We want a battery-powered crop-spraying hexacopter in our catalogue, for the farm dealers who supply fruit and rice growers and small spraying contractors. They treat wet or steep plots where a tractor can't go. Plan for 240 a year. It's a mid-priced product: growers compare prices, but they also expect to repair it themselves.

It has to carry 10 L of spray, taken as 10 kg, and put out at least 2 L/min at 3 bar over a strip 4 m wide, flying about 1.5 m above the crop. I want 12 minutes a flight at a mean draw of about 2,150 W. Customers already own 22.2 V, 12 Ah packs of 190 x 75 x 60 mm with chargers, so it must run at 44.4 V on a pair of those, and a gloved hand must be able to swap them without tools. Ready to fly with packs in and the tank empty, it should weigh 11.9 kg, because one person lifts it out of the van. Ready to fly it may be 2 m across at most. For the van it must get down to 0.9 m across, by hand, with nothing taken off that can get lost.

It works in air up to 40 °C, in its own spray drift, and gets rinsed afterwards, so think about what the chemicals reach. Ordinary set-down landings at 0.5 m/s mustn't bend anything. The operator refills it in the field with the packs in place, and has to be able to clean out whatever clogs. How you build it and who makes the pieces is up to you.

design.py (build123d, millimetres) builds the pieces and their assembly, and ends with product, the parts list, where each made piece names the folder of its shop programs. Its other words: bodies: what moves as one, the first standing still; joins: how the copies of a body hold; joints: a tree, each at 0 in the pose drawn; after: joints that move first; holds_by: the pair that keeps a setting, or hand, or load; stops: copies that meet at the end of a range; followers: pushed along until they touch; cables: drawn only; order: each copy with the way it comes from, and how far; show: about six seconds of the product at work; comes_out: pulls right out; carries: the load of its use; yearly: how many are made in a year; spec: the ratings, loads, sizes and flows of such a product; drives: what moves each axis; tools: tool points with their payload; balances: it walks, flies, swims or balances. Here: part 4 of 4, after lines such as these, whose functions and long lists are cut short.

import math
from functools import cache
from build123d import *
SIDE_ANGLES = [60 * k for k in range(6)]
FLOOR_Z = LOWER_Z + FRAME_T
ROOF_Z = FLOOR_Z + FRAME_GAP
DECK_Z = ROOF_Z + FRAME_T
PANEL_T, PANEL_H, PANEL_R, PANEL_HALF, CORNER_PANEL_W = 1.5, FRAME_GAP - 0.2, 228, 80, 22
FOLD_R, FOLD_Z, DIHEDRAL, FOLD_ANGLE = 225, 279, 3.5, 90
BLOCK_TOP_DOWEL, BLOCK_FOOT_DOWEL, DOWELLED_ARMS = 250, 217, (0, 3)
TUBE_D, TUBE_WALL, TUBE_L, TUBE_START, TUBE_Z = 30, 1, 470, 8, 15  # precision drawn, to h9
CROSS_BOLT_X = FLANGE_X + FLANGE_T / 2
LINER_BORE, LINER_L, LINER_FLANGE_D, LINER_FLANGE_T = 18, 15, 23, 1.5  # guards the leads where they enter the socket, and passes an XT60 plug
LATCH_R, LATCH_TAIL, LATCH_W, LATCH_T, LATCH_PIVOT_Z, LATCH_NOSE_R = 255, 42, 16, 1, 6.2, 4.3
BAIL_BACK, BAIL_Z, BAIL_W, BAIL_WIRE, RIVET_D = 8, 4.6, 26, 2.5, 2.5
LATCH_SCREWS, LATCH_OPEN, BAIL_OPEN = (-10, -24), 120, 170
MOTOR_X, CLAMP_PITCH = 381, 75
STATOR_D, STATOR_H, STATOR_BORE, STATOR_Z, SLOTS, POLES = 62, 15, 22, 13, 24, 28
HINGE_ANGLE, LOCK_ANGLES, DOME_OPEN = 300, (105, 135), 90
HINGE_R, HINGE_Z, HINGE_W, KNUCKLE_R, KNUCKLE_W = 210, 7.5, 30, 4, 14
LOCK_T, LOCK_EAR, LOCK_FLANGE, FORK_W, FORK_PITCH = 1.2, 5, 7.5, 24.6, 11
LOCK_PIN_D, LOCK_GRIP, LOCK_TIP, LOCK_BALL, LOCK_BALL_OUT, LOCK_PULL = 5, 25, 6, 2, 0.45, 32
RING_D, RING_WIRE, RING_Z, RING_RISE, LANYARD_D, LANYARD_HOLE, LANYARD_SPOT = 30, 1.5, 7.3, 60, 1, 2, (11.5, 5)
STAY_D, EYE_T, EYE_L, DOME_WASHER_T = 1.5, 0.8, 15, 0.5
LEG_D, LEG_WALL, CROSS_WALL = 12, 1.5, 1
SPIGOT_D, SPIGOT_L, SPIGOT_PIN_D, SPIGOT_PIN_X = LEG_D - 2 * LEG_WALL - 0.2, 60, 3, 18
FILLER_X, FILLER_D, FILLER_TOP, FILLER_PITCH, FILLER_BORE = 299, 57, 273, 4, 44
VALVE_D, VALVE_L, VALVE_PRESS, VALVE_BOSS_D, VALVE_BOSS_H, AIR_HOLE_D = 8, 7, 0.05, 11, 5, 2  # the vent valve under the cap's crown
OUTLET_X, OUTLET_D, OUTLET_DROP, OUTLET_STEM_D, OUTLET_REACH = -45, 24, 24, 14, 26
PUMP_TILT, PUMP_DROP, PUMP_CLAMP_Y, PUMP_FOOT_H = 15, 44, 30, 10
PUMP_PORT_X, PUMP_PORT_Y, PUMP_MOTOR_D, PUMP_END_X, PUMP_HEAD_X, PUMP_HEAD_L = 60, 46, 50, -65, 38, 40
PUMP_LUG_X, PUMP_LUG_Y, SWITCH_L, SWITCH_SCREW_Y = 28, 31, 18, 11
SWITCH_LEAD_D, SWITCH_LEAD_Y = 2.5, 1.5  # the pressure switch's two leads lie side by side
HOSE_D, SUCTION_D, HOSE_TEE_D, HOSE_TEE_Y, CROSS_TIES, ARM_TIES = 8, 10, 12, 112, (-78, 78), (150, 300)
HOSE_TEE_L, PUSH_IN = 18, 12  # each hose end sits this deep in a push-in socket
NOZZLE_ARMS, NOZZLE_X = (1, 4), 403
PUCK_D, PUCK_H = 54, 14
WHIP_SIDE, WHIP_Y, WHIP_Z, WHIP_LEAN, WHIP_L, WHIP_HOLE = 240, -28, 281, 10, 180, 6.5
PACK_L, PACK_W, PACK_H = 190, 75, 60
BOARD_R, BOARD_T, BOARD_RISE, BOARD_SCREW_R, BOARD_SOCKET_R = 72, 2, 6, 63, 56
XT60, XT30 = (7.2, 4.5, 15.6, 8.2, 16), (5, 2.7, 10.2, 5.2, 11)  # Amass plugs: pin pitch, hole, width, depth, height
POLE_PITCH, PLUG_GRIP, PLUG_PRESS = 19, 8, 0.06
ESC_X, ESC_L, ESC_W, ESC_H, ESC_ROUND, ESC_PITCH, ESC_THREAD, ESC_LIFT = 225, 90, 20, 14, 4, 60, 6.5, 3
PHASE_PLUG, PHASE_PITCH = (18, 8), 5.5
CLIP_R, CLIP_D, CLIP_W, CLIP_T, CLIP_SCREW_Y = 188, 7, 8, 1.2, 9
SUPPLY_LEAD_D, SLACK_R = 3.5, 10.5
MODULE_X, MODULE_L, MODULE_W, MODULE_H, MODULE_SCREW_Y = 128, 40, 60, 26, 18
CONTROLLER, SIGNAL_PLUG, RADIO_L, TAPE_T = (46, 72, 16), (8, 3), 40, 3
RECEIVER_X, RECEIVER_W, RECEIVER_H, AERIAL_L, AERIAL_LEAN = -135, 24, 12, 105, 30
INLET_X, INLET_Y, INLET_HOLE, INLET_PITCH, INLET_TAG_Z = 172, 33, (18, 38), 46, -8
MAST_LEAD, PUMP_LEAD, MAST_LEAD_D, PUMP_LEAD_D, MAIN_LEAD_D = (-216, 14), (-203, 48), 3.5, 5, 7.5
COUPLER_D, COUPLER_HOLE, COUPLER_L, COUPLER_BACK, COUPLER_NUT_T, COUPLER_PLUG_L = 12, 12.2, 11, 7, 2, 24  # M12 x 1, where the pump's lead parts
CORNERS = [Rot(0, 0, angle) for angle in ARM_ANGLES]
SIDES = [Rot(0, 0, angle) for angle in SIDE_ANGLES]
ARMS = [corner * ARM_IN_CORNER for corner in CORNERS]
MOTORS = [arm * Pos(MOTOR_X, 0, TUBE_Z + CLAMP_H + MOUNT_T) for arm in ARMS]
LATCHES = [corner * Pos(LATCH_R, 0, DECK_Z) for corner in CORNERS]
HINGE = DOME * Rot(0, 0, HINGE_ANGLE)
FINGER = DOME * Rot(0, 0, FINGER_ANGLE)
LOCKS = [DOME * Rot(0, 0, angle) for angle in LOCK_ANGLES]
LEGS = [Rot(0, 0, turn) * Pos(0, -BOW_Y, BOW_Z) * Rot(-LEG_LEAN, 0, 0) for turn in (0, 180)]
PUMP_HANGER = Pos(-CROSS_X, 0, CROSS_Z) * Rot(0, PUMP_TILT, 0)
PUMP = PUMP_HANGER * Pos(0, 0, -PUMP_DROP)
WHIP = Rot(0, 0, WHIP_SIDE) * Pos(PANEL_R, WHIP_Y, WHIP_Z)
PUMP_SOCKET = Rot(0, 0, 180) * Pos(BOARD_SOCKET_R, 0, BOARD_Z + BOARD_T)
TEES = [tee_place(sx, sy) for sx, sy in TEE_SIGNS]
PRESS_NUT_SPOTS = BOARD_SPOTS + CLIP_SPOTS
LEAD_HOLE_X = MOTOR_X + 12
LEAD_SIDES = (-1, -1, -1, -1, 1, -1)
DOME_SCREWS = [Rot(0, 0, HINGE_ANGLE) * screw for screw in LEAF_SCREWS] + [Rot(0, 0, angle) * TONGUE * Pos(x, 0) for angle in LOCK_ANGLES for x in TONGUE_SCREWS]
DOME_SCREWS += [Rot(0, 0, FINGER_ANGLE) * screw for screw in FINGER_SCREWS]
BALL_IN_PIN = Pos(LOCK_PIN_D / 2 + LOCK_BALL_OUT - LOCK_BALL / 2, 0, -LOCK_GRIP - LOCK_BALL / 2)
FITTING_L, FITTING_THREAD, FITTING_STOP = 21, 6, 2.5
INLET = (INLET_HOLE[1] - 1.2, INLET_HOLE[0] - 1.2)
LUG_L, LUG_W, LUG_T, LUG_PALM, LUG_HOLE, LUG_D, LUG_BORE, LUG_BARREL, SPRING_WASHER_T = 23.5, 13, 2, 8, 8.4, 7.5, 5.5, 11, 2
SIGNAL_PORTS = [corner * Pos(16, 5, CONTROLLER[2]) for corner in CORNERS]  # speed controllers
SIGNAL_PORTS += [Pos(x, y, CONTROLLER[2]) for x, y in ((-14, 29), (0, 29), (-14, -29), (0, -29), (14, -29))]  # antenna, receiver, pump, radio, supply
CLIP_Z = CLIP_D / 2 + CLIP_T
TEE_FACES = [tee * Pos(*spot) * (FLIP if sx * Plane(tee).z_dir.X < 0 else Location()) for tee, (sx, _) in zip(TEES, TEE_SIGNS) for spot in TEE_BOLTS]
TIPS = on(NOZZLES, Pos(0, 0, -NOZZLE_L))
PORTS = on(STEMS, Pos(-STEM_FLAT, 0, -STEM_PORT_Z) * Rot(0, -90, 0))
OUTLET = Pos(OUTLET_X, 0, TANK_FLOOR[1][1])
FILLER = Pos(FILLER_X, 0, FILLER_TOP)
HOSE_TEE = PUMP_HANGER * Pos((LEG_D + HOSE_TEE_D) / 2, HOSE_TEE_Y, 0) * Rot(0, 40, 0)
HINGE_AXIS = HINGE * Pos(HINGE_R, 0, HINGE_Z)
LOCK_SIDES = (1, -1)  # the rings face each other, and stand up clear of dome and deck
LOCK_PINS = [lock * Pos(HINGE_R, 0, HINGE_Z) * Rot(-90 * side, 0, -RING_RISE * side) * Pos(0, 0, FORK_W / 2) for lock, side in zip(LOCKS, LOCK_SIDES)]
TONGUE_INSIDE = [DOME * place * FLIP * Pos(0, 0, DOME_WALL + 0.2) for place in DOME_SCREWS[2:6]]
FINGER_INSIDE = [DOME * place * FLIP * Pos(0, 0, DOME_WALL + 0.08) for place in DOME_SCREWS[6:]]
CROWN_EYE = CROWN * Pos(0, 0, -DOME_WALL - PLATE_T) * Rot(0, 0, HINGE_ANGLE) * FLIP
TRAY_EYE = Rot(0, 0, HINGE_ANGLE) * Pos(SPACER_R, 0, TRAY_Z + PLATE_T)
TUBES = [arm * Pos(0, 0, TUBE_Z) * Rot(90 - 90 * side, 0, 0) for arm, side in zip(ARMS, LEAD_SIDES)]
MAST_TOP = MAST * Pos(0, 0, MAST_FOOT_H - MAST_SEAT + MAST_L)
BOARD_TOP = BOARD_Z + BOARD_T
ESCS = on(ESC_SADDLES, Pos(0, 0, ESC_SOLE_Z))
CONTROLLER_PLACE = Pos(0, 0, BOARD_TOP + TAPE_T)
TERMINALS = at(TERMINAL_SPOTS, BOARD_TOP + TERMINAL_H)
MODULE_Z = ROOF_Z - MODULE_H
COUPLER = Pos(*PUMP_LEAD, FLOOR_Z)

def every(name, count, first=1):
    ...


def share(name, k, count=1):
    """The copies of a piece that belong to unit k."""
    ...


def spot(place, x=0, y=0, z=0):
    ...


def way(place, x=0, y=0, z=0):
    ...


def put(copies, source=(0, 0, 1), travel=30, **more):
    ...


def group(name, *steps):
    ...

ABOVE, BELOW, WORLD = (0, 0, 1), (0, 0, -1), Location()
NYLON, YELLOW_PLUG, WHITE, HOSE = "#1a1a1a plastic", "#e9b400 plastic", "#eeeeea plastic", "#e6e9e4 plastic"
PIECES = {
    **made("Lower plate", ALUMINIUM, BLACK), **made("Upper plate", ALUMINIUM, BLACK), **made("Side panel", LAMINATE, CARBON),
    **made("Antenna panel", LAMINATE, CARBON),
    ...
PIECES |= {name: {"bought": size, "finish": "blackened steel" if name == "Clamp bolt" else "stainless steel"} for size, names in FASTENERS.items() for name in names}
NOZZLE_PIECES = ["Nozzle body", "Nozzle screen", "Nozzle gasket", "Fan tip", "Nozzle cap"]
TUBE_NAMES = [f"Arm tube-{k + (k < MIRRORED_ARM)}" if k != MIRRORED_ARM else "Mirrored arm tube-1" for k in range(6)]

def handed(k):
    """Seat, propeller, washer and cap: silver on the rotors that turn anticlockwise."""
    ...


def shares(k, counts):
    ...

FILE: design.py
def arm_bodies(k):
    n = k + 1
    arm = shares(k, {"Arm socket": 1, "Fold bush": 2, "Brake washer": 2, "Lead liner": 1, "Arm grommet": 1, "Cross bolt": 1, "Cross nut": 1,
                     "Motor clamp": 4, "Jaw pin": 2, "Clamp bolt": 4, "Clamp nut": 4, "Motor plate": 1, "Motor screw": 4, "Motor base": 1, "Stator": 1,
                     "Bearing outer ring": 2, "Wave washer": 1, "Speed controller": 1, "Controller saddle": 1, "Controller screw": 2, "Phase plug": 1,
                     "Tube cap": 1})
    arm.append(TUBE_NAMES[k])
    if k in NOZZLE_ARMS:
        arm += shares(NOZZLE_ARMS.index(k), dict.fromkeys(["Nozzle hanger", "Nozzle stem", "Stem screw", "Hose fitting", "Nozzle seal", *NOZZLE_PIECES], 1)
                      | {"Arm tie": 2})
    rotor = handed(k) + shares(k, {"Motor shaft": 1, "Circlip": 1, "Motor bell": 1, "Magnet ring": 1, "Bearing inner ring": 2, "Propeller screw": 4})
    return {f"arm {n}": arm, f"rotor {n}": rotor, f"lever {n}": share("Latch lever", k), f"bail {n}": share("Latch bail", k)}


def arm_joints(k):
    n, across = k + 1, way(CORNERS[k], y=1)
    latched = [f"Latch bail-{n}", f"Arm socket-{n}"]
    return [
        {"name": f"latch {n}", "type": "hinge", "on": "frame", "moves": f"lever {n}", "at": spot(LATCHES[k], z=LATCH_PIVOT_Z), "axis": across,
         "range": [0, LATCH_OPEN], "holds_by": latched},
        {"name": f"bail {n}", "type": "hinge", "on": f"lever {n}", "moves": f"bail {n}", "at": spot(LATCHES[k], -BAIL_BACK, 0, BAIL_Z),
         "axis": way(CORNERS[k], y=-1), "range": [-10, BAIL_OPEN]},
        {"name": f"fold {n}", "type": "hinge", "on": "frame", "moves": f"arm {n}", "at": spot(ARMS[k]), "axis": across, "range": [0, FOLD_ANGLE],
         "lifted": True, "after": {f"latch {n}": LATCH_OPEN, f"bail {n}": BAIL_OPEN}, "holds_by": latched},
        {"name": f"rotor {n}", "type": "hinge", "on": f"arm {n}", "moves": f"rotor {n}", "at": spot(MOTORS[k]), "axis": way(MOTORS[k], z=(1, -1)[k % 2])},
    ]


def arm_joins(k):
    n = k + 1
    shaft, socket = f"Motor shaft-{n}", f"Arm socket-{n}"
    return [
        [f"Stator-{n}", f"Motor base-{n}", "glue"], [f"Magnet ring-{n}", f"Motor bell-{n}", "glue"], [shaft, f"Motor bell-{n}", "press"],
        [f"Circlip-{n}", shaft, "snap"], [f"Arm grommet-{n}", TUBE_NAMES[k], "snap"], [f"Lead liner-{n}", socket, "press"],
        [f"Tube cap-{n}", TUBE_NAMES[k], "press"],
        [f"Controller saddle-{n}", f"Speed controller-{n}", "glue"],  # heat-conducting epoxy; the controller's two screws clamp both to the tube
        *[[bush, socket, "press"] for bush in share("Fold bush", k, 2)], *[[washer, socket, "glue"] for washer in share("Brake washer", k, 2)],
        *[[pin, jaw, "press"] for pin, jaw in zip(share("Jaw pin", k, 2), share("Motor clamp", k, 4)[0::2])],
        *[[pin, f"Root block-{n}", "press"] for pin in [*share("Block dowel", k, 2), f"Latch pin-{n}"]],
        [share("Bearing outer ring", k, 2)[0], f"Motor base-{n}", "press"],
        *[[race, shaft, "press"] for race in share("Bearing inner ring", k, 2)],  # a push fit, between collar and circlip
    ]


def arm_steps(k):
    n, arm = k + 1, ARMS[k]
    up, down, out, left, right = way(arm, z=1), way(arm, z=-1), way(arm, x=1), way(arm, y=1), way(arm, y=-1)
    jaws, bushes, races = share("Motor clamp", k, 4), share("Fold bush", k, 2), list(zip(share("Bearing outer ring", k, 2), share("Bearing inner ring", k, 2)))
    washers, nozzle = share("Brake washer", k, 2), []
    if k in NOZZLE_ARMS:
        j = NOZZLE_ARMS.index(k) + 1
        nozzle = [group(f"nozzle {j}", put(f"Nozzle stem-{j}"), put(f"Hose fitting-{j}", way(arm, x=-1)),
                        *[put(f"{name}-{j}", down) for name in ["Nozzle seal", *NOZZLE_PIECES]], put(f"Nozzle hanger-{j}", up), put(f"Stem screw-{j}", up)),
                  put(f"@nozzle {j}", down)]
    return [
        # The upper bearing is pressed by its inner ring up to the collar, with the shaft's nose on the anvil
        group(f"bell {n}", put(f"Motor bell-{n}"), put(f"Motor shaft-{n}", down), put(list(races[1]), down, 35), put(f"Magnet ring-{n}", down)),
        # A guided ram holds the bell against the magnets' pull; the upper bearing slides into its seat, and a sleeve backs the lower one's inner ring
        group(f"motor {n}", put(f"Motor base-{n}"), put(list(races[0]), down), put(f"Wave washer-{n}", up), put(f"Stator-{n}", up),
              put(f"@bell {n}", up, 45), put(f"Circlip-{n}", down), put(f"Motor plate-{n}", down), put(share("Motor screw", k, 4), down)),
        # The controller is plugged to its motor at the tube's open end, goes in on a rod that holds its paste off the wall, and is drawn down by its screws
        group(f"controller {n}", put(f"Speed controller-{n}"), put(f"Controller saddle-{n}", down), put(f"Phase plug-{n}", out, PLUG_GRIP + 2)),
        group(f"arm {n}", put(f"Arm socket-{n}"), put(bushes[0], left), put(bushes[1], right), put(washers[0], left), put(washers[1], right),
              put(f"Lead liner-{n}", out, 65), put(TUBE_NAMES[k], out, 60), put(f"Arm grommet-{n}", way(TUBES[k], y=1), 15),
              put(f"Cross bolt-{n}", left, 55), put(f"Cross nut-{n}", right), put(jaws[0::2], up), put(share("Jaw pin", k, 2), up), put(f"@motor {n}", up),
              put(share("Clamp bolt", k, 4), up, 60), put(jaws[1::2], down), *nozzle, put(share("Clamp nut", k, 4), down),
              {"put": [f"@controller {n}"], "path": [spot(Rot(*arm.orientation), x, 0, ESC_LIFT) for x in (0, TUBE_L - ESC_X + ESC_L)]},
              put(share("Controller screw", k, 2), down), put(f"Tube cap-{n}", out, 45)),
        put(f"@arm {n}", way(CORNERS[k], x=1), 70), put(f"Fold pin-{n}", right, 62),
        *[put(copy, left, 15) for copy in shares(k, {"Disc spring": 2, "Fold washer": 1, "Fold nut": 1})],
        put(f"Motor plug-{n}"), put(f"Lead clip-{n}"), put(f"Clip screw-{n}"),
    ]


def rotor_steps(k):
    *stack, cap = handed(k)
    return [put(copies, way(MOTORS[k], z=1)) for copies in (*stack, share("Propeller screw", k, 4), cap)]


def loop_steps(k):
    """Both spigots are pinned in one half; the other half is pushed on and pinned."""
    (first, second), pins, along, across = share("Leg bow", k, 2), share("Spigot pin", k, 4), way(LEGS[k], x=-1), way(LEGS[k], y=1)
    return [group(f"loop {k + 1}", put(first), put(share("Leg spigot", k, 2), along, SPIGOT_L), put(pins[0::2], across, 15), put(second, along, SPIGOT_L),
                  put(pins[1::2], across, 15)), put(f"@loop {k + 1}")]


WALLS = [(f"Side panel-{k + (angle < WHIP_SIDE)}" if angle != WHIP_SIDE else "Antenna panel-1", share("Corner panel", k, 2)) for k, angle in enumerate(SIDE_ANGLES)]


def wall_steps(k):
    """A side panel and its two returns are glued to a U, which stands by itself."""
    (wall, returns), inward = WALLS[k], way(SIDES[k], x=-1)
    radio = [put("Telemetry radio-1", inward)] if SIDE_ANGLES[k] == WHIP_SIDE else []
    return [group(f"wall {k + 1}", put(wall), put(returns, inward), *radio), put(f"@wall {k + 1}", travel=55)]


def tee_steps(k):
    outward = way(TEE_FACES[3 * k], z=1)
    return [put(f"Tee half right-{k + 1}", way(TEES[k], z=1), 15), put(f"Tee half left-{k + 1}", way(TEES[k], z=-1), 15),
            put(share("Tee bolt", k, 3), outward), put(share("Tee nut", k, 3), [-v for v in outward], 12)]


def dome_steps():
    fittings = [put("Finger tab-1", way(FINGER, x=1)), put("Hinge leaf-1", way(HINGE, x=1)), put("Hinge backing-1", way(HINGE, x=-1)),
                *[put(f"Lock tongue-{k + 1}", way(lock, x=1)) for k, lock in enumerate(LOCKS)]]
    washers = [put(washer, way(place, z=1)) for washer, place in zip(every("Dome washer", 6), TONGUE_INSIDE + FINGER_INSIDE)]
    names = every("Leaf screw", 2) + every("Tongue screw", 4) + every("Tab screw", 2)
    screws = [put(screw, way(place, z=1)) for screw, place in zip(names, DOME_SCREWS)]
    return fittings + screws + washers + [put(nut, way(place, z=-1)) for nut, place in zip(every("Leaf nut", 8), DOME_SCREWS)]


def latch_steps(k):
    unit = [f"Latch {name}-{k + 1}" for name in ("base", "lever", "bail")]
    swung = dict.fromkeys(unit[1:], spot(CORNERS[k], LATCH_TAIL, 0, 25))  # the lever is swung open
    return [{"put": unit, "path": [spot(CORNERS[k], 4), [0, 0, 25]]}, put(share("Latch screw", k, 2), aside=swung), put(f"Latch pin-{k + 1}", aside=swung)]


PUMP_UP, PUMP_DOWN = way(PUMP, z=1), way(PUMP, z=-1)
ORDER = [
    put("Lower plate-1"), put(every("Press nut", len(PRESS_NUT_SPOTS)), BELOW), put(every("Block dowel", 12)),
    put(every("Root block", 6) + every("Plate spacer", 6)), put(every("Lower screw", 30), BELOW),
    group("board", put("Distribution board-1"), put(every("Motor socket", 6) + every("Terminal bush", 2) + ["Pump socket-1"])),
    put(every("Board sleeve", 4)), put("@board"), put(every("Board screw", 4)), put("Damping pad-1"), put("Flight controller-1"),
    put(["Pump plug-1", "Pump driver-1", "Pump coupler-1"]), put("Coupler nut-1", BELOW),
    group("filler", put(["Filler cap-1", "Filler seal-1", "Vent valve-1"])),
    group("tank", put("Tank-1"), put(every("Rivet nut", 8)), put("Outlet boss-1", BELOW), put("Outlet strainer-1", BELOW, 40),
          put("@filler", lead=FILLER_PITCH, at=spot(FILLER))),
    put("@tank", BELOW), put(every("Tank screw", 8)),
    group("pump", put(["Pump motor-1", "Pump armature-1"]), put("Pump head-1", way(PUMP, x=1)), put(every("Head screw", 2), way(PUMP, x=-1), 20),
          put("Pump switch-1", way(PUMP, x=1)), put(every("Switch screw", 2), way(PUMP, x=1)), put("Pump plate-1", PUMP_UP),
          put(every("Pump bolt", 4), PUMP_UP), put(every("Pump nut", 4), PUMP_DOWN)),
    group("gear", *loop_steps(0), *loop_steps(1), put(every("Cross tube", 2), BELOW, 20), *[step for k in range(4) for step in tee_steps(k)],
          put(["Leg clamp-9", "Leg clamp-11"], PUMP_UP), put(["Leg clamp-10", "Leg clamp-12"], PUMP_DOWN), put("@pump", PUMP_DOWN),
          put(every("Leg bolt", 4, 9), PUMP_UP), put(every("Leg nut", 4, 9), PUMP_DOWN, 10)),
    put(every("Leg bolt", 8)), put(every("Leg clamp", 8)[0::2], BELOW), put("@gear", BELOW, 170), put(every("Leg clamp", 8)[1::2], BELOW, 15),
    put(every("Leg nut", 8), BELOW, 12), put("Coupler plug-1", BELOW, 12),
    *[step for k in range(6) for step in arm_steps(k)], *[step for k in range(6) for step in wall_steps(k)],
    group("deck", put("Upper plate-1"), put([*every("Battery socket", 2), "Power module-1"], BELOW), put(every("Upper screw", 6, 25)),
          put(["Hinge foot-1", *every("Lock fork", 2), "Receiver-1"]), put(every("Foot screw", 2) + every("Fork screw", 4)), put(every("Foot nut", 6), BELOW),
          put("Mast foot-1"), put("Mast screw-1", BELOW), put("Mast-1"), put("Satellite antenna-1"), put("Lead grommet-1"),
          {"put": ["Mast lead tie-1"], "in_place": "tied"}),
    put(every("Deck dowel", 2) + every("Cable lug", 2)),  # the lugs come down with the deck, on the power module's leads
    put("@deck"), put(every("Upper screw", 24)),
    # through the deck's window
    put(every("Spring washer", 2)), put(every("Lug screw", 2)), {"put": every("Terminal boot", 2), "path": [[0, 0, 17], [-16, 0, 17], [-16, 0, 50]]},
    put(every("Signal plug", 11)),
    *[step for k in range(6) for step in latch_steps(k)],
    put("Whip antenna-1", way(WHIP, x=1)), put("Hose tee-1", BELOW), {"put": every("Cross tie", 2) + every("Arm tie", 4) + ["Tee tie-1"], "in_place": "tied"},
    put(every("Tray sleeve", 6)), put("Battery tray-1"), put("Tray eye-1"), put(every("Tray screw", 6)), put("Battery pad-1"), put("Battery-1"),
    put("Battery-2"), {"put": every("Battery strap", 2), "in_place": "threaded"}, put(every("Battery plug", 2)),
    group("dome", put("Dome-1"), put("Crown disc-1"), put("Crown disc-2", BELOW), put(every("Crown screw", 4)), put(every("Crown nut", 4), BELOW),
          put("Crown eye-1", BELOW), put("Stay screw-1", BELOW), put("Stay nut-1"), *dome_steps(), put("Dome gasket-1", BELOW)),
    put("@dome", travel=125), put("Hinge pin-1", way(HINGE, y=1), HINGE_W + 3),
    # each ball comes in its pin, and springs out behind the far ear
    *[step for n, place in enumerate(LOCK_PINS, 1) for step in (put(f"Lock pin-{n}", way(place, z=1), LOCK_PULL), put(f"Lock ball-{n}", way(place, x=1), 3))],
    *[step for k in range(6) for step in rotor_steps(k)],
]


def run(d, finish, *stations):
    """A lead or hose through stations of (body, place, point, direction)."""
    return {"d": d, "finish": finish, "through": [[body, spot(place, *point), way(place, *heading)] for body, place, point, heading in stations]}


def fixed(point, heading, place=WORLD):
    return "frame", place, point, heading


def to_controller(port):
    return fixed((0, 0, 5), BELOW, CONTROLLER_PLACE * SIGNAL_PORTS[port])


OUT, IN, RED, DARK = (1, 0, 0), (-1, 0, 0), "#c81e1e rubber", "black rubber"
SIGNAL_Z, PLUG_TOP, CLIPPED_Z = BOARD_TOP + TAPE_T + CONTROLLER[2] + 15, BOARD_TOP + XT60[4] + PLUG_GRIP, FLOOR_Z + CLIP_Z


def phase_lead(k, j):
    """From its plug along the tube, and round to the motor."""
    arm, side, body = ARMS[k], LEAD_SIDES[k], f"arm {k + 1}"
    y, hole_x, hole_z = 3.3 * j, LEAD_HOLE_X - 1.6 * side * j, TUBE_Z + (1 if j else -1.8)
    x = -side * y  # where the leads turn toward the motor, they lie side by side along the arm
    on_arm = [((MOTOR_X - 4, y - 3 * side, hole_z), OUT),
              ((hole_x, side * 11, hole_z), (0, side, 0)), ((hole_x, side * 18, hole_z), (0, side, 0)),
              ((LEAD_HOLE_X - 4 + x, side * 32, TUBE_Z), (-0.4, side, 0.2)), ((MOTOR_X + 2 + x, side * 42, TUBE_Z + 13), (-0.2, 0, 1))]
    return run(3, "#e8e4e0 rubber", (body, ESCS[k], (ESC_L / 2 + PLUG_GRIP, PHASE_PITCH * j, ESC_H / 2), OUT), *[(body, arm, *station) for station in on_arm],
               (body, MOTORS[k], (x, side * 30, 2.6), (0, -side, 0)), (body, MOTORS[k], (x, side * 19.5, STATOR_Z - 3), (0, -0.3 * side, 1)))


def into_arm(k, j):
    """Through the clip, through an S that gives the fold its slack, and along the tube to the speed controller. The signal lead lies in the middle."""
    body, r, y = f"arm {k + 1}", CLIP_R + CLIP_W / 2, 3.3 * j
    clipped = [((edge, SUPPLY_LEAD_D / 2 * j, CLIPPED_Z + (0 if j else 2.3)), OUT) for edge in (r - CLIP_W, r)]
    slack = [((r + out * SLACK_R, y, CLIPPED_Z + turn * SLACK_R), heading) for turn, (out, heading) in enumerate(((1, ABOVE), (0, IN), (-1, ABOVE), (0, OUT)), 1)]
    on_arm = [((TUBE_START - LINER_L, y, TUBE_Z + 5), (1, 0, -0.4)), ((TUBE_START + 4, y, TUBE_Z + 4), OUT), ((CROSS_BOLT_X, y, TUBE_Z + 6), OUT)]
    return [*[fixed(*bend, CORNERS[k]) for bend in clipped + slack], *[(body, ARMS[k], *station) for station in on_arm],
            (body, ESCS[k], (-ESC_L / 2, PHASE_PITCH * j, ESC_H / 2), OUT)]


def arm_leads(k):
    corner = CORNERS[k]
    supply = [run(SUPPLY_LEAD_D, colour, fixed((BOARD_SOCKET_R, y, PLUG_TOP), ABOVE, corner), fixed((BOARD_SOCKET_R + 12, y, PLUG_TOP + 12), OUT, corner),
                  fixed((82, y, PLUG_TOP + 1), (0.3, 0, -1), corner), fixed((115, y, CLIPPED_Z), OUT, corner), *into_arm(k, j))
              for j, y, colour in ((-1, -XT60[0] / 2, DARK), (1, XT60[0] / 2, RED))]
    signal = run(2, "#f0f0f0 rubber", fixed((0, 0, 5), ABOVE, CONTROLLER_PLACE * SIGNAL_PORTS[k]), fixed((28, 8, SIGNAL_Z), OUT, corner),
                 fixed((75, 13, 302), (1, 0, -0.5), corner), fixed((135, 2, CLIPPED_Z + 7), (1, -0.1, -0.15), corner), *into_arm(k, 0))
    return [*[phase_lead(k, j) for j in (-1, 0, 1)], *supply, signal]


def battery_leads(side):
    """A pack to its plug, and the socket's inner pole through the power module to its lug."""
    y, colour, top = side * INLET_Y, RED if side > 0 else DARK, DECK_Z + 4 + 2 * PLUG_GRIP
    inner, terminal = y - side * POLE_PITCH / 2, TERMINALS[side < 0]
    return [*[run(MAIN_LEAD_D, finish, fixed((PACK_L / 2, y + dy, top + 30), OUT), fixed((INLET_X - 34, y + dy, top + 30), OUT),
                  fixed((INLET_X, y + dy, top), BELOW)) for dy, finish in ((-POLE_PITCH / 2, RED), (POLE_PITCH / 2, DARK))],
            run(MAIN_LEAD_D, colour, *[fixed((x, inner, DECK_Z + INLET_TAG_Z), IN) for x in (INLET_X - INLET[1] / 2, MODULE_X + MODULE_L / 2)]),
            run(MAIN_LEAD_D, colour, fixed((MODULE_X - MODULE_L / 2, terminal.position.Y, MODULE_Z + 4.5), IN), fixed((LUG_L, 0, LUG_D / 2), IN, terminal))]


def series_link():
    """Between the outer poles of the two battery sockets."""
    x, y, z, bend = INLET_X + INLET[1] / 2, INLET_Y + POLE_PITCH / 2, DECK_Z + INLET_TAG_Z, 24
    return run(MAIN_LEAD_D, RED, fixed((x, -y, z), OUT), *[fixed((x + bend, side * (y - bend), z), (0, 1, 0)) for side in (-1, 1)], fixed((x, y, z), IN))


def nozzle_hose(j):
    """From the tee along the tank's side, under the bow and out along the arm; it slackens as the arm folds."""
    k, side = NOZZLE_ARMS[j], (1, -1)[j]
    body, arm, low, beside = f"arm {k + 1}", ARMS[k], TUBE_Z - (TUBE_D + HOSE_D) / 2, (LEG_D + HOSE_D) / 2
    across = [(beside, CROSS_TIES[1]), (beside + 9, PUMP_CLAMP_Y), (beside + 9, -PUMP_CLAMP_Y), (beside, CROSS_TIES[0]), (LEG_D, -HOSE_TEE_Y - HOSE_TEE_L)]
    return run(HOSE_D, HOSE, *[fixed((0, side * y, 0), (0, side, 0), HOSE_TEE) for y in (HOSE_TEE_L - PUSH_IN, HOSE_TEE_L)],
               *[fixed((x, y, 0), (0, -1, 0), PUMP_HANGER) for x, y in across if side < 0],
               fixed((-138, side * 158, 164), (1, 0, 0.5)), fixed((-45, side * 155, 218), (1, 0, 0.45)), fixed((0, side * 195, 236), (0, side, 0)),
               (body, arm, (ARM_TIES[0] - 40, 0, low - 8), (1, 0, 0.3)), (body, arm, (ARM_TIES[0], 0, low), OUT),
               (body, arm, (sum(ARM_TIES) / 2, 0, low - 8), OUT), (body, arm, (ARM_TIES[1], 0, low), OUT),
               *[(body, PORTS[j], (0, 0, z), BELOW) for z in (FITTING_L, FITTING_STOP + 0.5)])

# Supply rails
#   44.4 V, 68 A in hover, 272 A for seconds (6 x 45 A and the pump): two 6S packs of 300 A in series -> 300 A anti-spark plugs -> 300 A power module
#     -> 350 A bushes on the board; silicone leads of 16 mm2. No fuse is common to the motors
#   12 V, 5 A: pump driver, fed through a 5 A fuse on the board and its XT30 socket
#   5 V, 3 A: power module -> flight controller -> satellite antenna, receiver and telemetry radio, each over its own lead
# Motors 1 to 6: speed controllers 1 to 6 (60 A), each fed through a 60 A fuse of its own and an XT60 socket, and commanded over a signal lead;
#   these leads pass the fold to the controller in the arm; three phase leads of 2.5 mm2 from its keyed plug to the motor; back EMF gives the position
# Pump: pump driver, over a two-core lead that parts at the coupler in the lower plate; commanded over a signal lead; its pressure switch cuts it at 5 bar,
#   and lies in the positive core, on two leads of 1 mm2 from the motor's end bell
# Stop: the radio disarms all drives, and pulling either battery plug opens the series circuit. There are no brakes, encoders or fans
LEADS = [
    *[lead for k in range(6) for lead in arm_leads(k)], *battery_leads(-1), *battery_leads(1), series_link(),
    *[run(2.5, colour, fixed((0, y, XT30[4] + PLUG_GRIP), ABOVE, PUMP_SOCKET), fixed((11, y, XT30[4] + PLUG_GRIP + 10), OUT, PUMP_SOCKET),
          fixed((-MODULE_X + MODULE_L / 2, -3.2 * y, FLOOR_Z + 7), IN)) for y, colour in ((-XT30[0] / 2, DARK), (XT30[0] / 2, RED))],
    run(PUMP_LEAD_D, DARK, fixed((-MODULE_X - MODULE_L / 2, 8, FLOOR_Z + 8), IN), fixed((-188, 34, FLOOR_Z + 28), (-1, 1, 0)),
        fixed((0, 0, COUPLER_BACK), BELOW, COUPLER)),
    run(PUMP_LEAD_D, DARK, fixed((0, 0, -COUPLER_L - COUPLER_PLUG_L), BELOW, COUPLER), fixed((-217, 27, 192), (-0.35, -0.8, -1)),
        fixed((PUMP_END_X + 9, 0, PUMP_MOTOR_D / 2 + 2), BELOW, PUMP)),
    *[run(SWITCH_LEAD_D, DARK, fixed((PUMP_END_X + 12, y, -PUMP_MOTOR_D / 2 - 2), (0.5, 0, -1), PUMP), fixed((-25, y, -PUMP_MOTOR_D / 2 - 6), OUT, PUMP),
          fixed((72, y, -PUMP_MOTOR_D / 2 - 5), OUT, PUMP), fixed((PUMP_HEAD_X + PUMP_HEAD_L + SWITCH_L / 2, y, -14), ABOVE, PUMP))
      for y in (-SWITCH_LEAD_Y, SWITCH_LEAD_Y)],
    run(MAST_LEAD_D, DARK, fixed((PUCK_D / 2 + 7, 0, 8), OUT, MAST_TOP), fixed((-201, 6, 425), BELOW),
        *[fixed((*MAST_LEAD, z), BELOW) for z in (DECK_Z + 14, ROOF_Z - 7)], fixed((MAST_LEAD[0] + 16, MAST_LEAD[1], 299), OUT),
        fixed((-110, 18, 306), OUT), fixed((-62, 18, SIGNAL_Z + 3), (1, 0.1, 0.1)), fixed((-30, 29, SIGNAL_Z + 4), OUT), to_controller(6)),
    run(2, DARK, fixed((RECEIVER_X + RECEIVER_W / 2, 12, DECK_Z + 5), OUT), fixed((-62, 14, DECK_Z + 4), OUT), fixed((-12, 24, SIGNAL_Z + 9), (1, 0.3, -0.3)),
        to_controller(7)),
    run(2, DARK, fixed((-MODULE_X + 10, -10, FLOOR_Z + 14), ABOVE), fixed((-100, -14, 304), OUT), fixed((-28, -28, SIGNAL_Z + 4), OUT), to_controller(8)),
    run(2, DARK, fixed((-PANEL_T - RADIO_L, 0, 0), IN, WHIP), fixed((150, 2, 300), (-1, 0.5, 0.3), SIDES[4]), fixed((105, 10, 308), IN, SIDES[4]),
        fixed((44, 14, SIGNAL_Z + 5), IN, SIDES[4]), to_controller(9)),
    run(2, DARK, fixed((MODULE_X - MODULE_L / 2, -8, SIGNAL_Z + 3), IN), fixed((60, -10, SIGNAL_Z + 3), IN), fixed((25, -24, SIGNAL_Z + 3), (-1, -0.5, 0)),
        to_controller(10)),
]
HOSES = [
    run(SUCTION_D, HOSE, *[fixed((0, -y, -OUTLET_DROP), (0, -1, 0), OUTLET) for y in (OUTLET_REACH - PUSH_IN, OUTLET_REACH)],
        fixed((OUTLET_X, -60, 87), (0, -1, -0.2)), fixed((-88, -108, 80), IN),
        *[fixed((PUMP_PORT_X, -y, 0), (0, 1, 0), PUMP) for y in (PUMP_PORT_Y, PUMP_PORT_Y - PUSH_IN)]),
    run(HOSE_D, HOSE, *[fixed((PUMP_PORT_X, y, 0), (0, 1, 0), PUMP) for y in (PUMP_PORT_Y - PUSH_IN, PUMP_PORT_Y)], fixed((-131, 98, 105), (-0.25, 0.8, 0.5)),
        *[fixed((x, 0, 0), IN, HOSE_TEE) for x in (HOSE_TEE_L, HOSE_TEE_L - PUSH_IN)]),
    nozzle_hose(0), nozzle_hose(1),
]
STAY = run(STAY_D, "stainless steel", fixed((EYE_L, 0, 1.75), OUT, TRAY_EYE), fixed((162, 0, 8), OUT, HINGE), fixed((185, 0, 33), ABOVE, HINGE),
           ("dome", HINGE, (162, 0, 96), (-0.6, 0, 1)), ("dome", HINGE, (119, 0, 144), (-1, 0, 0.8)),
           ("dome", HINGE, (64, 0, 175), (-1, 0, 0.34)), ("dome", CROWN_EYE, (EYE_L, 0, 1.75), IN))
LANYARDS = [run(LANYARD_D, "black fabric", (f"lock {n}", pin, (RING_D - RING_WIRE, 0, RING_Z), ABOVE), fixed((HINGE_R + 18, side * 42, 15), BELOW, lock),
                fixed((HINGE_R + LANYARD_SPOT[0], side * FORK_W / 2, LANYARD_SPOT[1]), (-1, -side, 0), lock))
            for n, pin, lock, side in zip((1, 2), LOCK_PINS, LOCKS, LOCK_SIDES)]  # each pin is tied to its fork
UNLOCKED, BALLS_IN = {"lock 1": LOCK_PULL, "lock 2": LOCK_PULL}, {"ball 1": LOCK_BALL_OUT, "ball 2": LOCK_BALL_OUT}
ROTOR_NAMES = [f"rotor {n}" for n in range(1, 7)]
PLUGGED = [*zip(every("Motor plug", 6), every("Motor socket", 6)), *zip(every("Battery plug", 2), every("Battery socket", 2)), ("Pump plug-1", "Pump socket-1"),
           *zip(every("Phase plug", 6), every("Speed controller", 6)),
           *[(plug, "Flight controller-1") for plug in every("Signal plug", 11)]]

product = {
    "name": "Spraying hexacopter, 10 L",
    "yearly": 240,
    "balances": True,
    "pieces": PIECES,
    "bodies": {
        "frame": ["Lower plate-1"],
        **{name: copies for k in range(6) for name, copies in arm_bodies(k).items()},
        "dome": shares(0, {"Dome": 1, "Crown disc": 2, "Crown screw": 4, "Crown nut": 4, "Crown eye": 1, "Stay screw": 1, "Stay nut": 1, "Finger tab": 1,
                           "Tab screw": 2, "Dome gasket": 1, "Hinge leaf": 1, "Hinge backing": 1, "Hinge pin": 1, "Leaf screw": 2, "Lock tongue": 2, "Tongue screw": 4,
                           "Dome washer": 6, "Leaf nut": 8}),
        **{f"{body} {n}": [f"Lock {name}-{n}"] for n in (1, 2) for body, name in (("lock", "pin"), ("ball", "ball"))},
        "filler cap": ["Filler cap-1", "Filler seal-1", "Vent valve-1"], "pump shaft": ["Pump armature-1"],
    },
    "joins": [
        *[join for k in range(6) for join in arm_joins(k)],
        *[[nut, "Lower plate-1", "press"] for nut in every("Press nut", len(PRESS_NUT_SPOTS))],
        *[[pin, f"Root block-{k + 1}", "press"] for pin, k in zip(every("Deck dowel", 2), DOWELLED_ARMS)],
        *[[panel, "Lower plate-1", "glue"] for wall, returns in WALLS for panel in (wall, *returns)],
        *[[panel, wall, "glue"] for wall, returns in WALLS for panel in returns],
        *[[pin, held, "press"] for k in range(2) for j, pin in enumerate(share("Spigot pin", k, 4))
          for held in (share("Leg spigot", k, 2)[j // 2], share("Leg bow", k, 2)[j % 2])],
        *[[rivet, "Tank-1", "crimp"] for rivet in every("Rivet nut", 8)],  # upset by the setting tool
        ["Outlet boss-1", "Tank-1", "weld"], ["Hinge pin-1", "Hinge leaf-1", "press"], ["Lead grommet-1", "Upper plate-1", "snap"],
        ["Vent valve-1", "Filler cap-1", "press"],
        *[[boot, bush, "press"] for boot, bush in zip(every("Terminal boot", 2), every("Terminal bush", 2))],
        ["Tee tie-1", "Cross tube-1", "tie"], ["Tee tie-1", "Hose tee-1", "tie"], *[[tie, "Cross tube-1", "tie"] for tie in every("Cross tie", 2)],
        *[[tie, TUBE_NAMES[k], "tie"] for j, k in enumerate(NOZZLE_ARMS) for tie in share("Arm tie", j, 2)],
        ["Dome gasket-1", "Dome-1", "glue"],
        ["Mast-1", "Mast foot-1", "glue"], ["Satellite antenna-1", "Mast-1", "glue"],
        *[[part, "Distribution board-1", "solder"] for part in every("Motor socket", 6) + every("Terminal bush", 2) + ["Pump socket-1"]],
        *[[plug, socket, "press"] for plug, socket in PLUGGED],  # sprung contacts hold them, and a hand pulls them
        # hook and loop closes the straps
        *[[strap, held, "tie"] for strap in every("Battery strap", 2) for held in ("Battery tray-1", "Battery-1", "Battery-2")],
        # self-adhesive foam and foam tape
        ["Battery pad-1", "Battery tray-1", "glue"], ["Damping pad-1", "Distribution board-1", "glue"], ["Flight controller-1", "Damping pad-1", "glue"],
        ["Pump driver-1", "Lower plate-1", "glue"], ["Telemetry radio-1", "Lower plate-1", "glue"], ["Receiver-1", "Upper plate-1", "glue"],
    ],
    "joints": [
        *[joint for k in range(6) for joint in arm_joints(k)],
        *[{"name": f"lock {n}", "type": "slide", "on": "frame", "moves": f"lock {n}", "at": spot(place), "axis": way(place, z=1), "range": [0, LOCK_PULL],
           "comes_out": True, "holds_by": [f"Lock ball-{n}", f"Lock fork-{n}"],
           "after": {f"ball {n}": LOCK_BALL_OUT}} for n, place in enumerate(LOCK_PINS, 1)],  # the ear's edge presses the ball in as the pin is drawn
        *[{"name": f"ball {n}", "type": "slide", "on": f"lock {n}", "moves": f"ball {n}", "at": spot(place * BALL_IN_PIN), "axis": way(place, x=-1),
           "range": [0, LOCK_BALL_OUT]} for n, place in enumerate(LOCK_PINS, 1)],
        {"name": "dome", "type": "hinge", "on": "frame", "moves": "dome", "at": spot(HINGE_AXIS), "axis": way(HINGE, y=1), "range": [0, DOME_OPEN],
         "after": BALLS_IN | UNLOCKED, "holds_by": "hand"},
        {"name": "filler cap", "type": "screw", "on": "frame", "moves": "filler cap", "at": spot(FILLER), "axis": ABOVE, "pitch": FILLER_PITCH,
         "range": [0, 1440], "comes_out": True, "holds_by": ["Filler seal-1", "Tank-1"]},
        {"name": "pump", "type": "hinge", "on": "frame", "moves": "pump shaft", "at": spot(PUMP), "axis": way(PUMP, x=1)},
    ],
    "stops": [
        *[{"joint": f"latch {n}", "at": 0, "between": [f"Latch lever-{n}", f"Latch base-{n}"]} for n in range(1, 7)],
        *[{"joint": f"fold {n}", "at": 0, "between": [f"Arm socket-{n}", f"Root block-{n}"]} for n in range(1, 7)],
        *[{"joint": f"fold {n}", "at": FOLD_ANGLE, "between": [f"Arm socket-{n}", "Lower plate-1"]} for n in range(1, 7)],
        {"joint": "dome", "at": 0, "between": ["Dome-1", "Upper plate-1"]},
        # the wire stay is taut here too, and takes a push or a gust off the hinge
        {"joint": "dome", "at": DOME_OPEN, "between": ["Hinge leaf-1", "Hinge foot-1"]},
    ],
    "followers": [{"joint": f"bail {n}", "between": [f"Latch bail-{n}", f"Arm socket-{n}"], "toward": -1} for n in range(1, 7)],
    "drives": [
        *[{"joint": f"rotor {n}", "by": [f"Stator-{n}", f"Magnet ring-{n}"], "rated": 1.2, "peak": 2.4, "speed": 5600 * 6} for n in range(1, 7)],
        {"joint": "pump", "by": ["Pump motor-1", "Pump armature-1"], "rated": 0.11, "peak": 0.3, "speed": 3000 * 6},
    ],
    "tools": [{"on": "Tank-1", "at": [0, 0, 200], "payload_kg": 10}],  # the liquid in the tank
    "carries": [{"on": ["Tank-1"], "newtons": 98}],
    "cables": [*LEADS, *HOSES, STAY, *LANYARDS],
    "order": ORDER,
    "show": [
        {"move": BALLS_IN, "seconds": 0.1}, {"move": UNLOCKED, "seconds": 0.3}, {"move": {"dome": DOME_OPEN}, "seconds": 0.7},
        {"move": {"dome": 0}, "seconds": 0.7}, {"move": dict.fromkeys(UNLOCKED, 0), "seconds": 0.3}, {"move": dict.fromkeys(BALLS_IN, 0), "seconds": 0.1},
        {"move": dict.fromkeys(ROTOR_NAMES, 360), "seconds": 1},
        {"move": dict.fromkeys(ROTOR_NAMES, 2160) | {"pump": 1440}, "seconds": 3, "steady": True},
    ],
    "spec": {
        "grams": 11900,
        "volts": 44.4, "watts": 2150, "run_hours": 0.2,  # the mean of a flight, from 3 kW with a full tank to 1.3 kW
        "loads": [{"on": "Motor plate-1", "newtons": 72, "way": way(MOTORS[0], z=1), "at": spot(MOTORS[0])}],  # twice the hover thrust
        # pump and hoses carry the liquid from the first flow to the other two
        "flows": [{"of": "water", "bar": 0, "in": spot(FILLER, z=-5 - VALVE_L), "out": spot(OUTLET, 0, 2 - OUTLET_REACH, -OUTLET_DROP), "bore": 5},
                  *[{"of": "water", "bar": 3, "in": spot(port, z=5), "out": spot(tip, z=-9.5), "bore": 1} for port, tip in zip(PORTS, TIPS)]],
    },
}
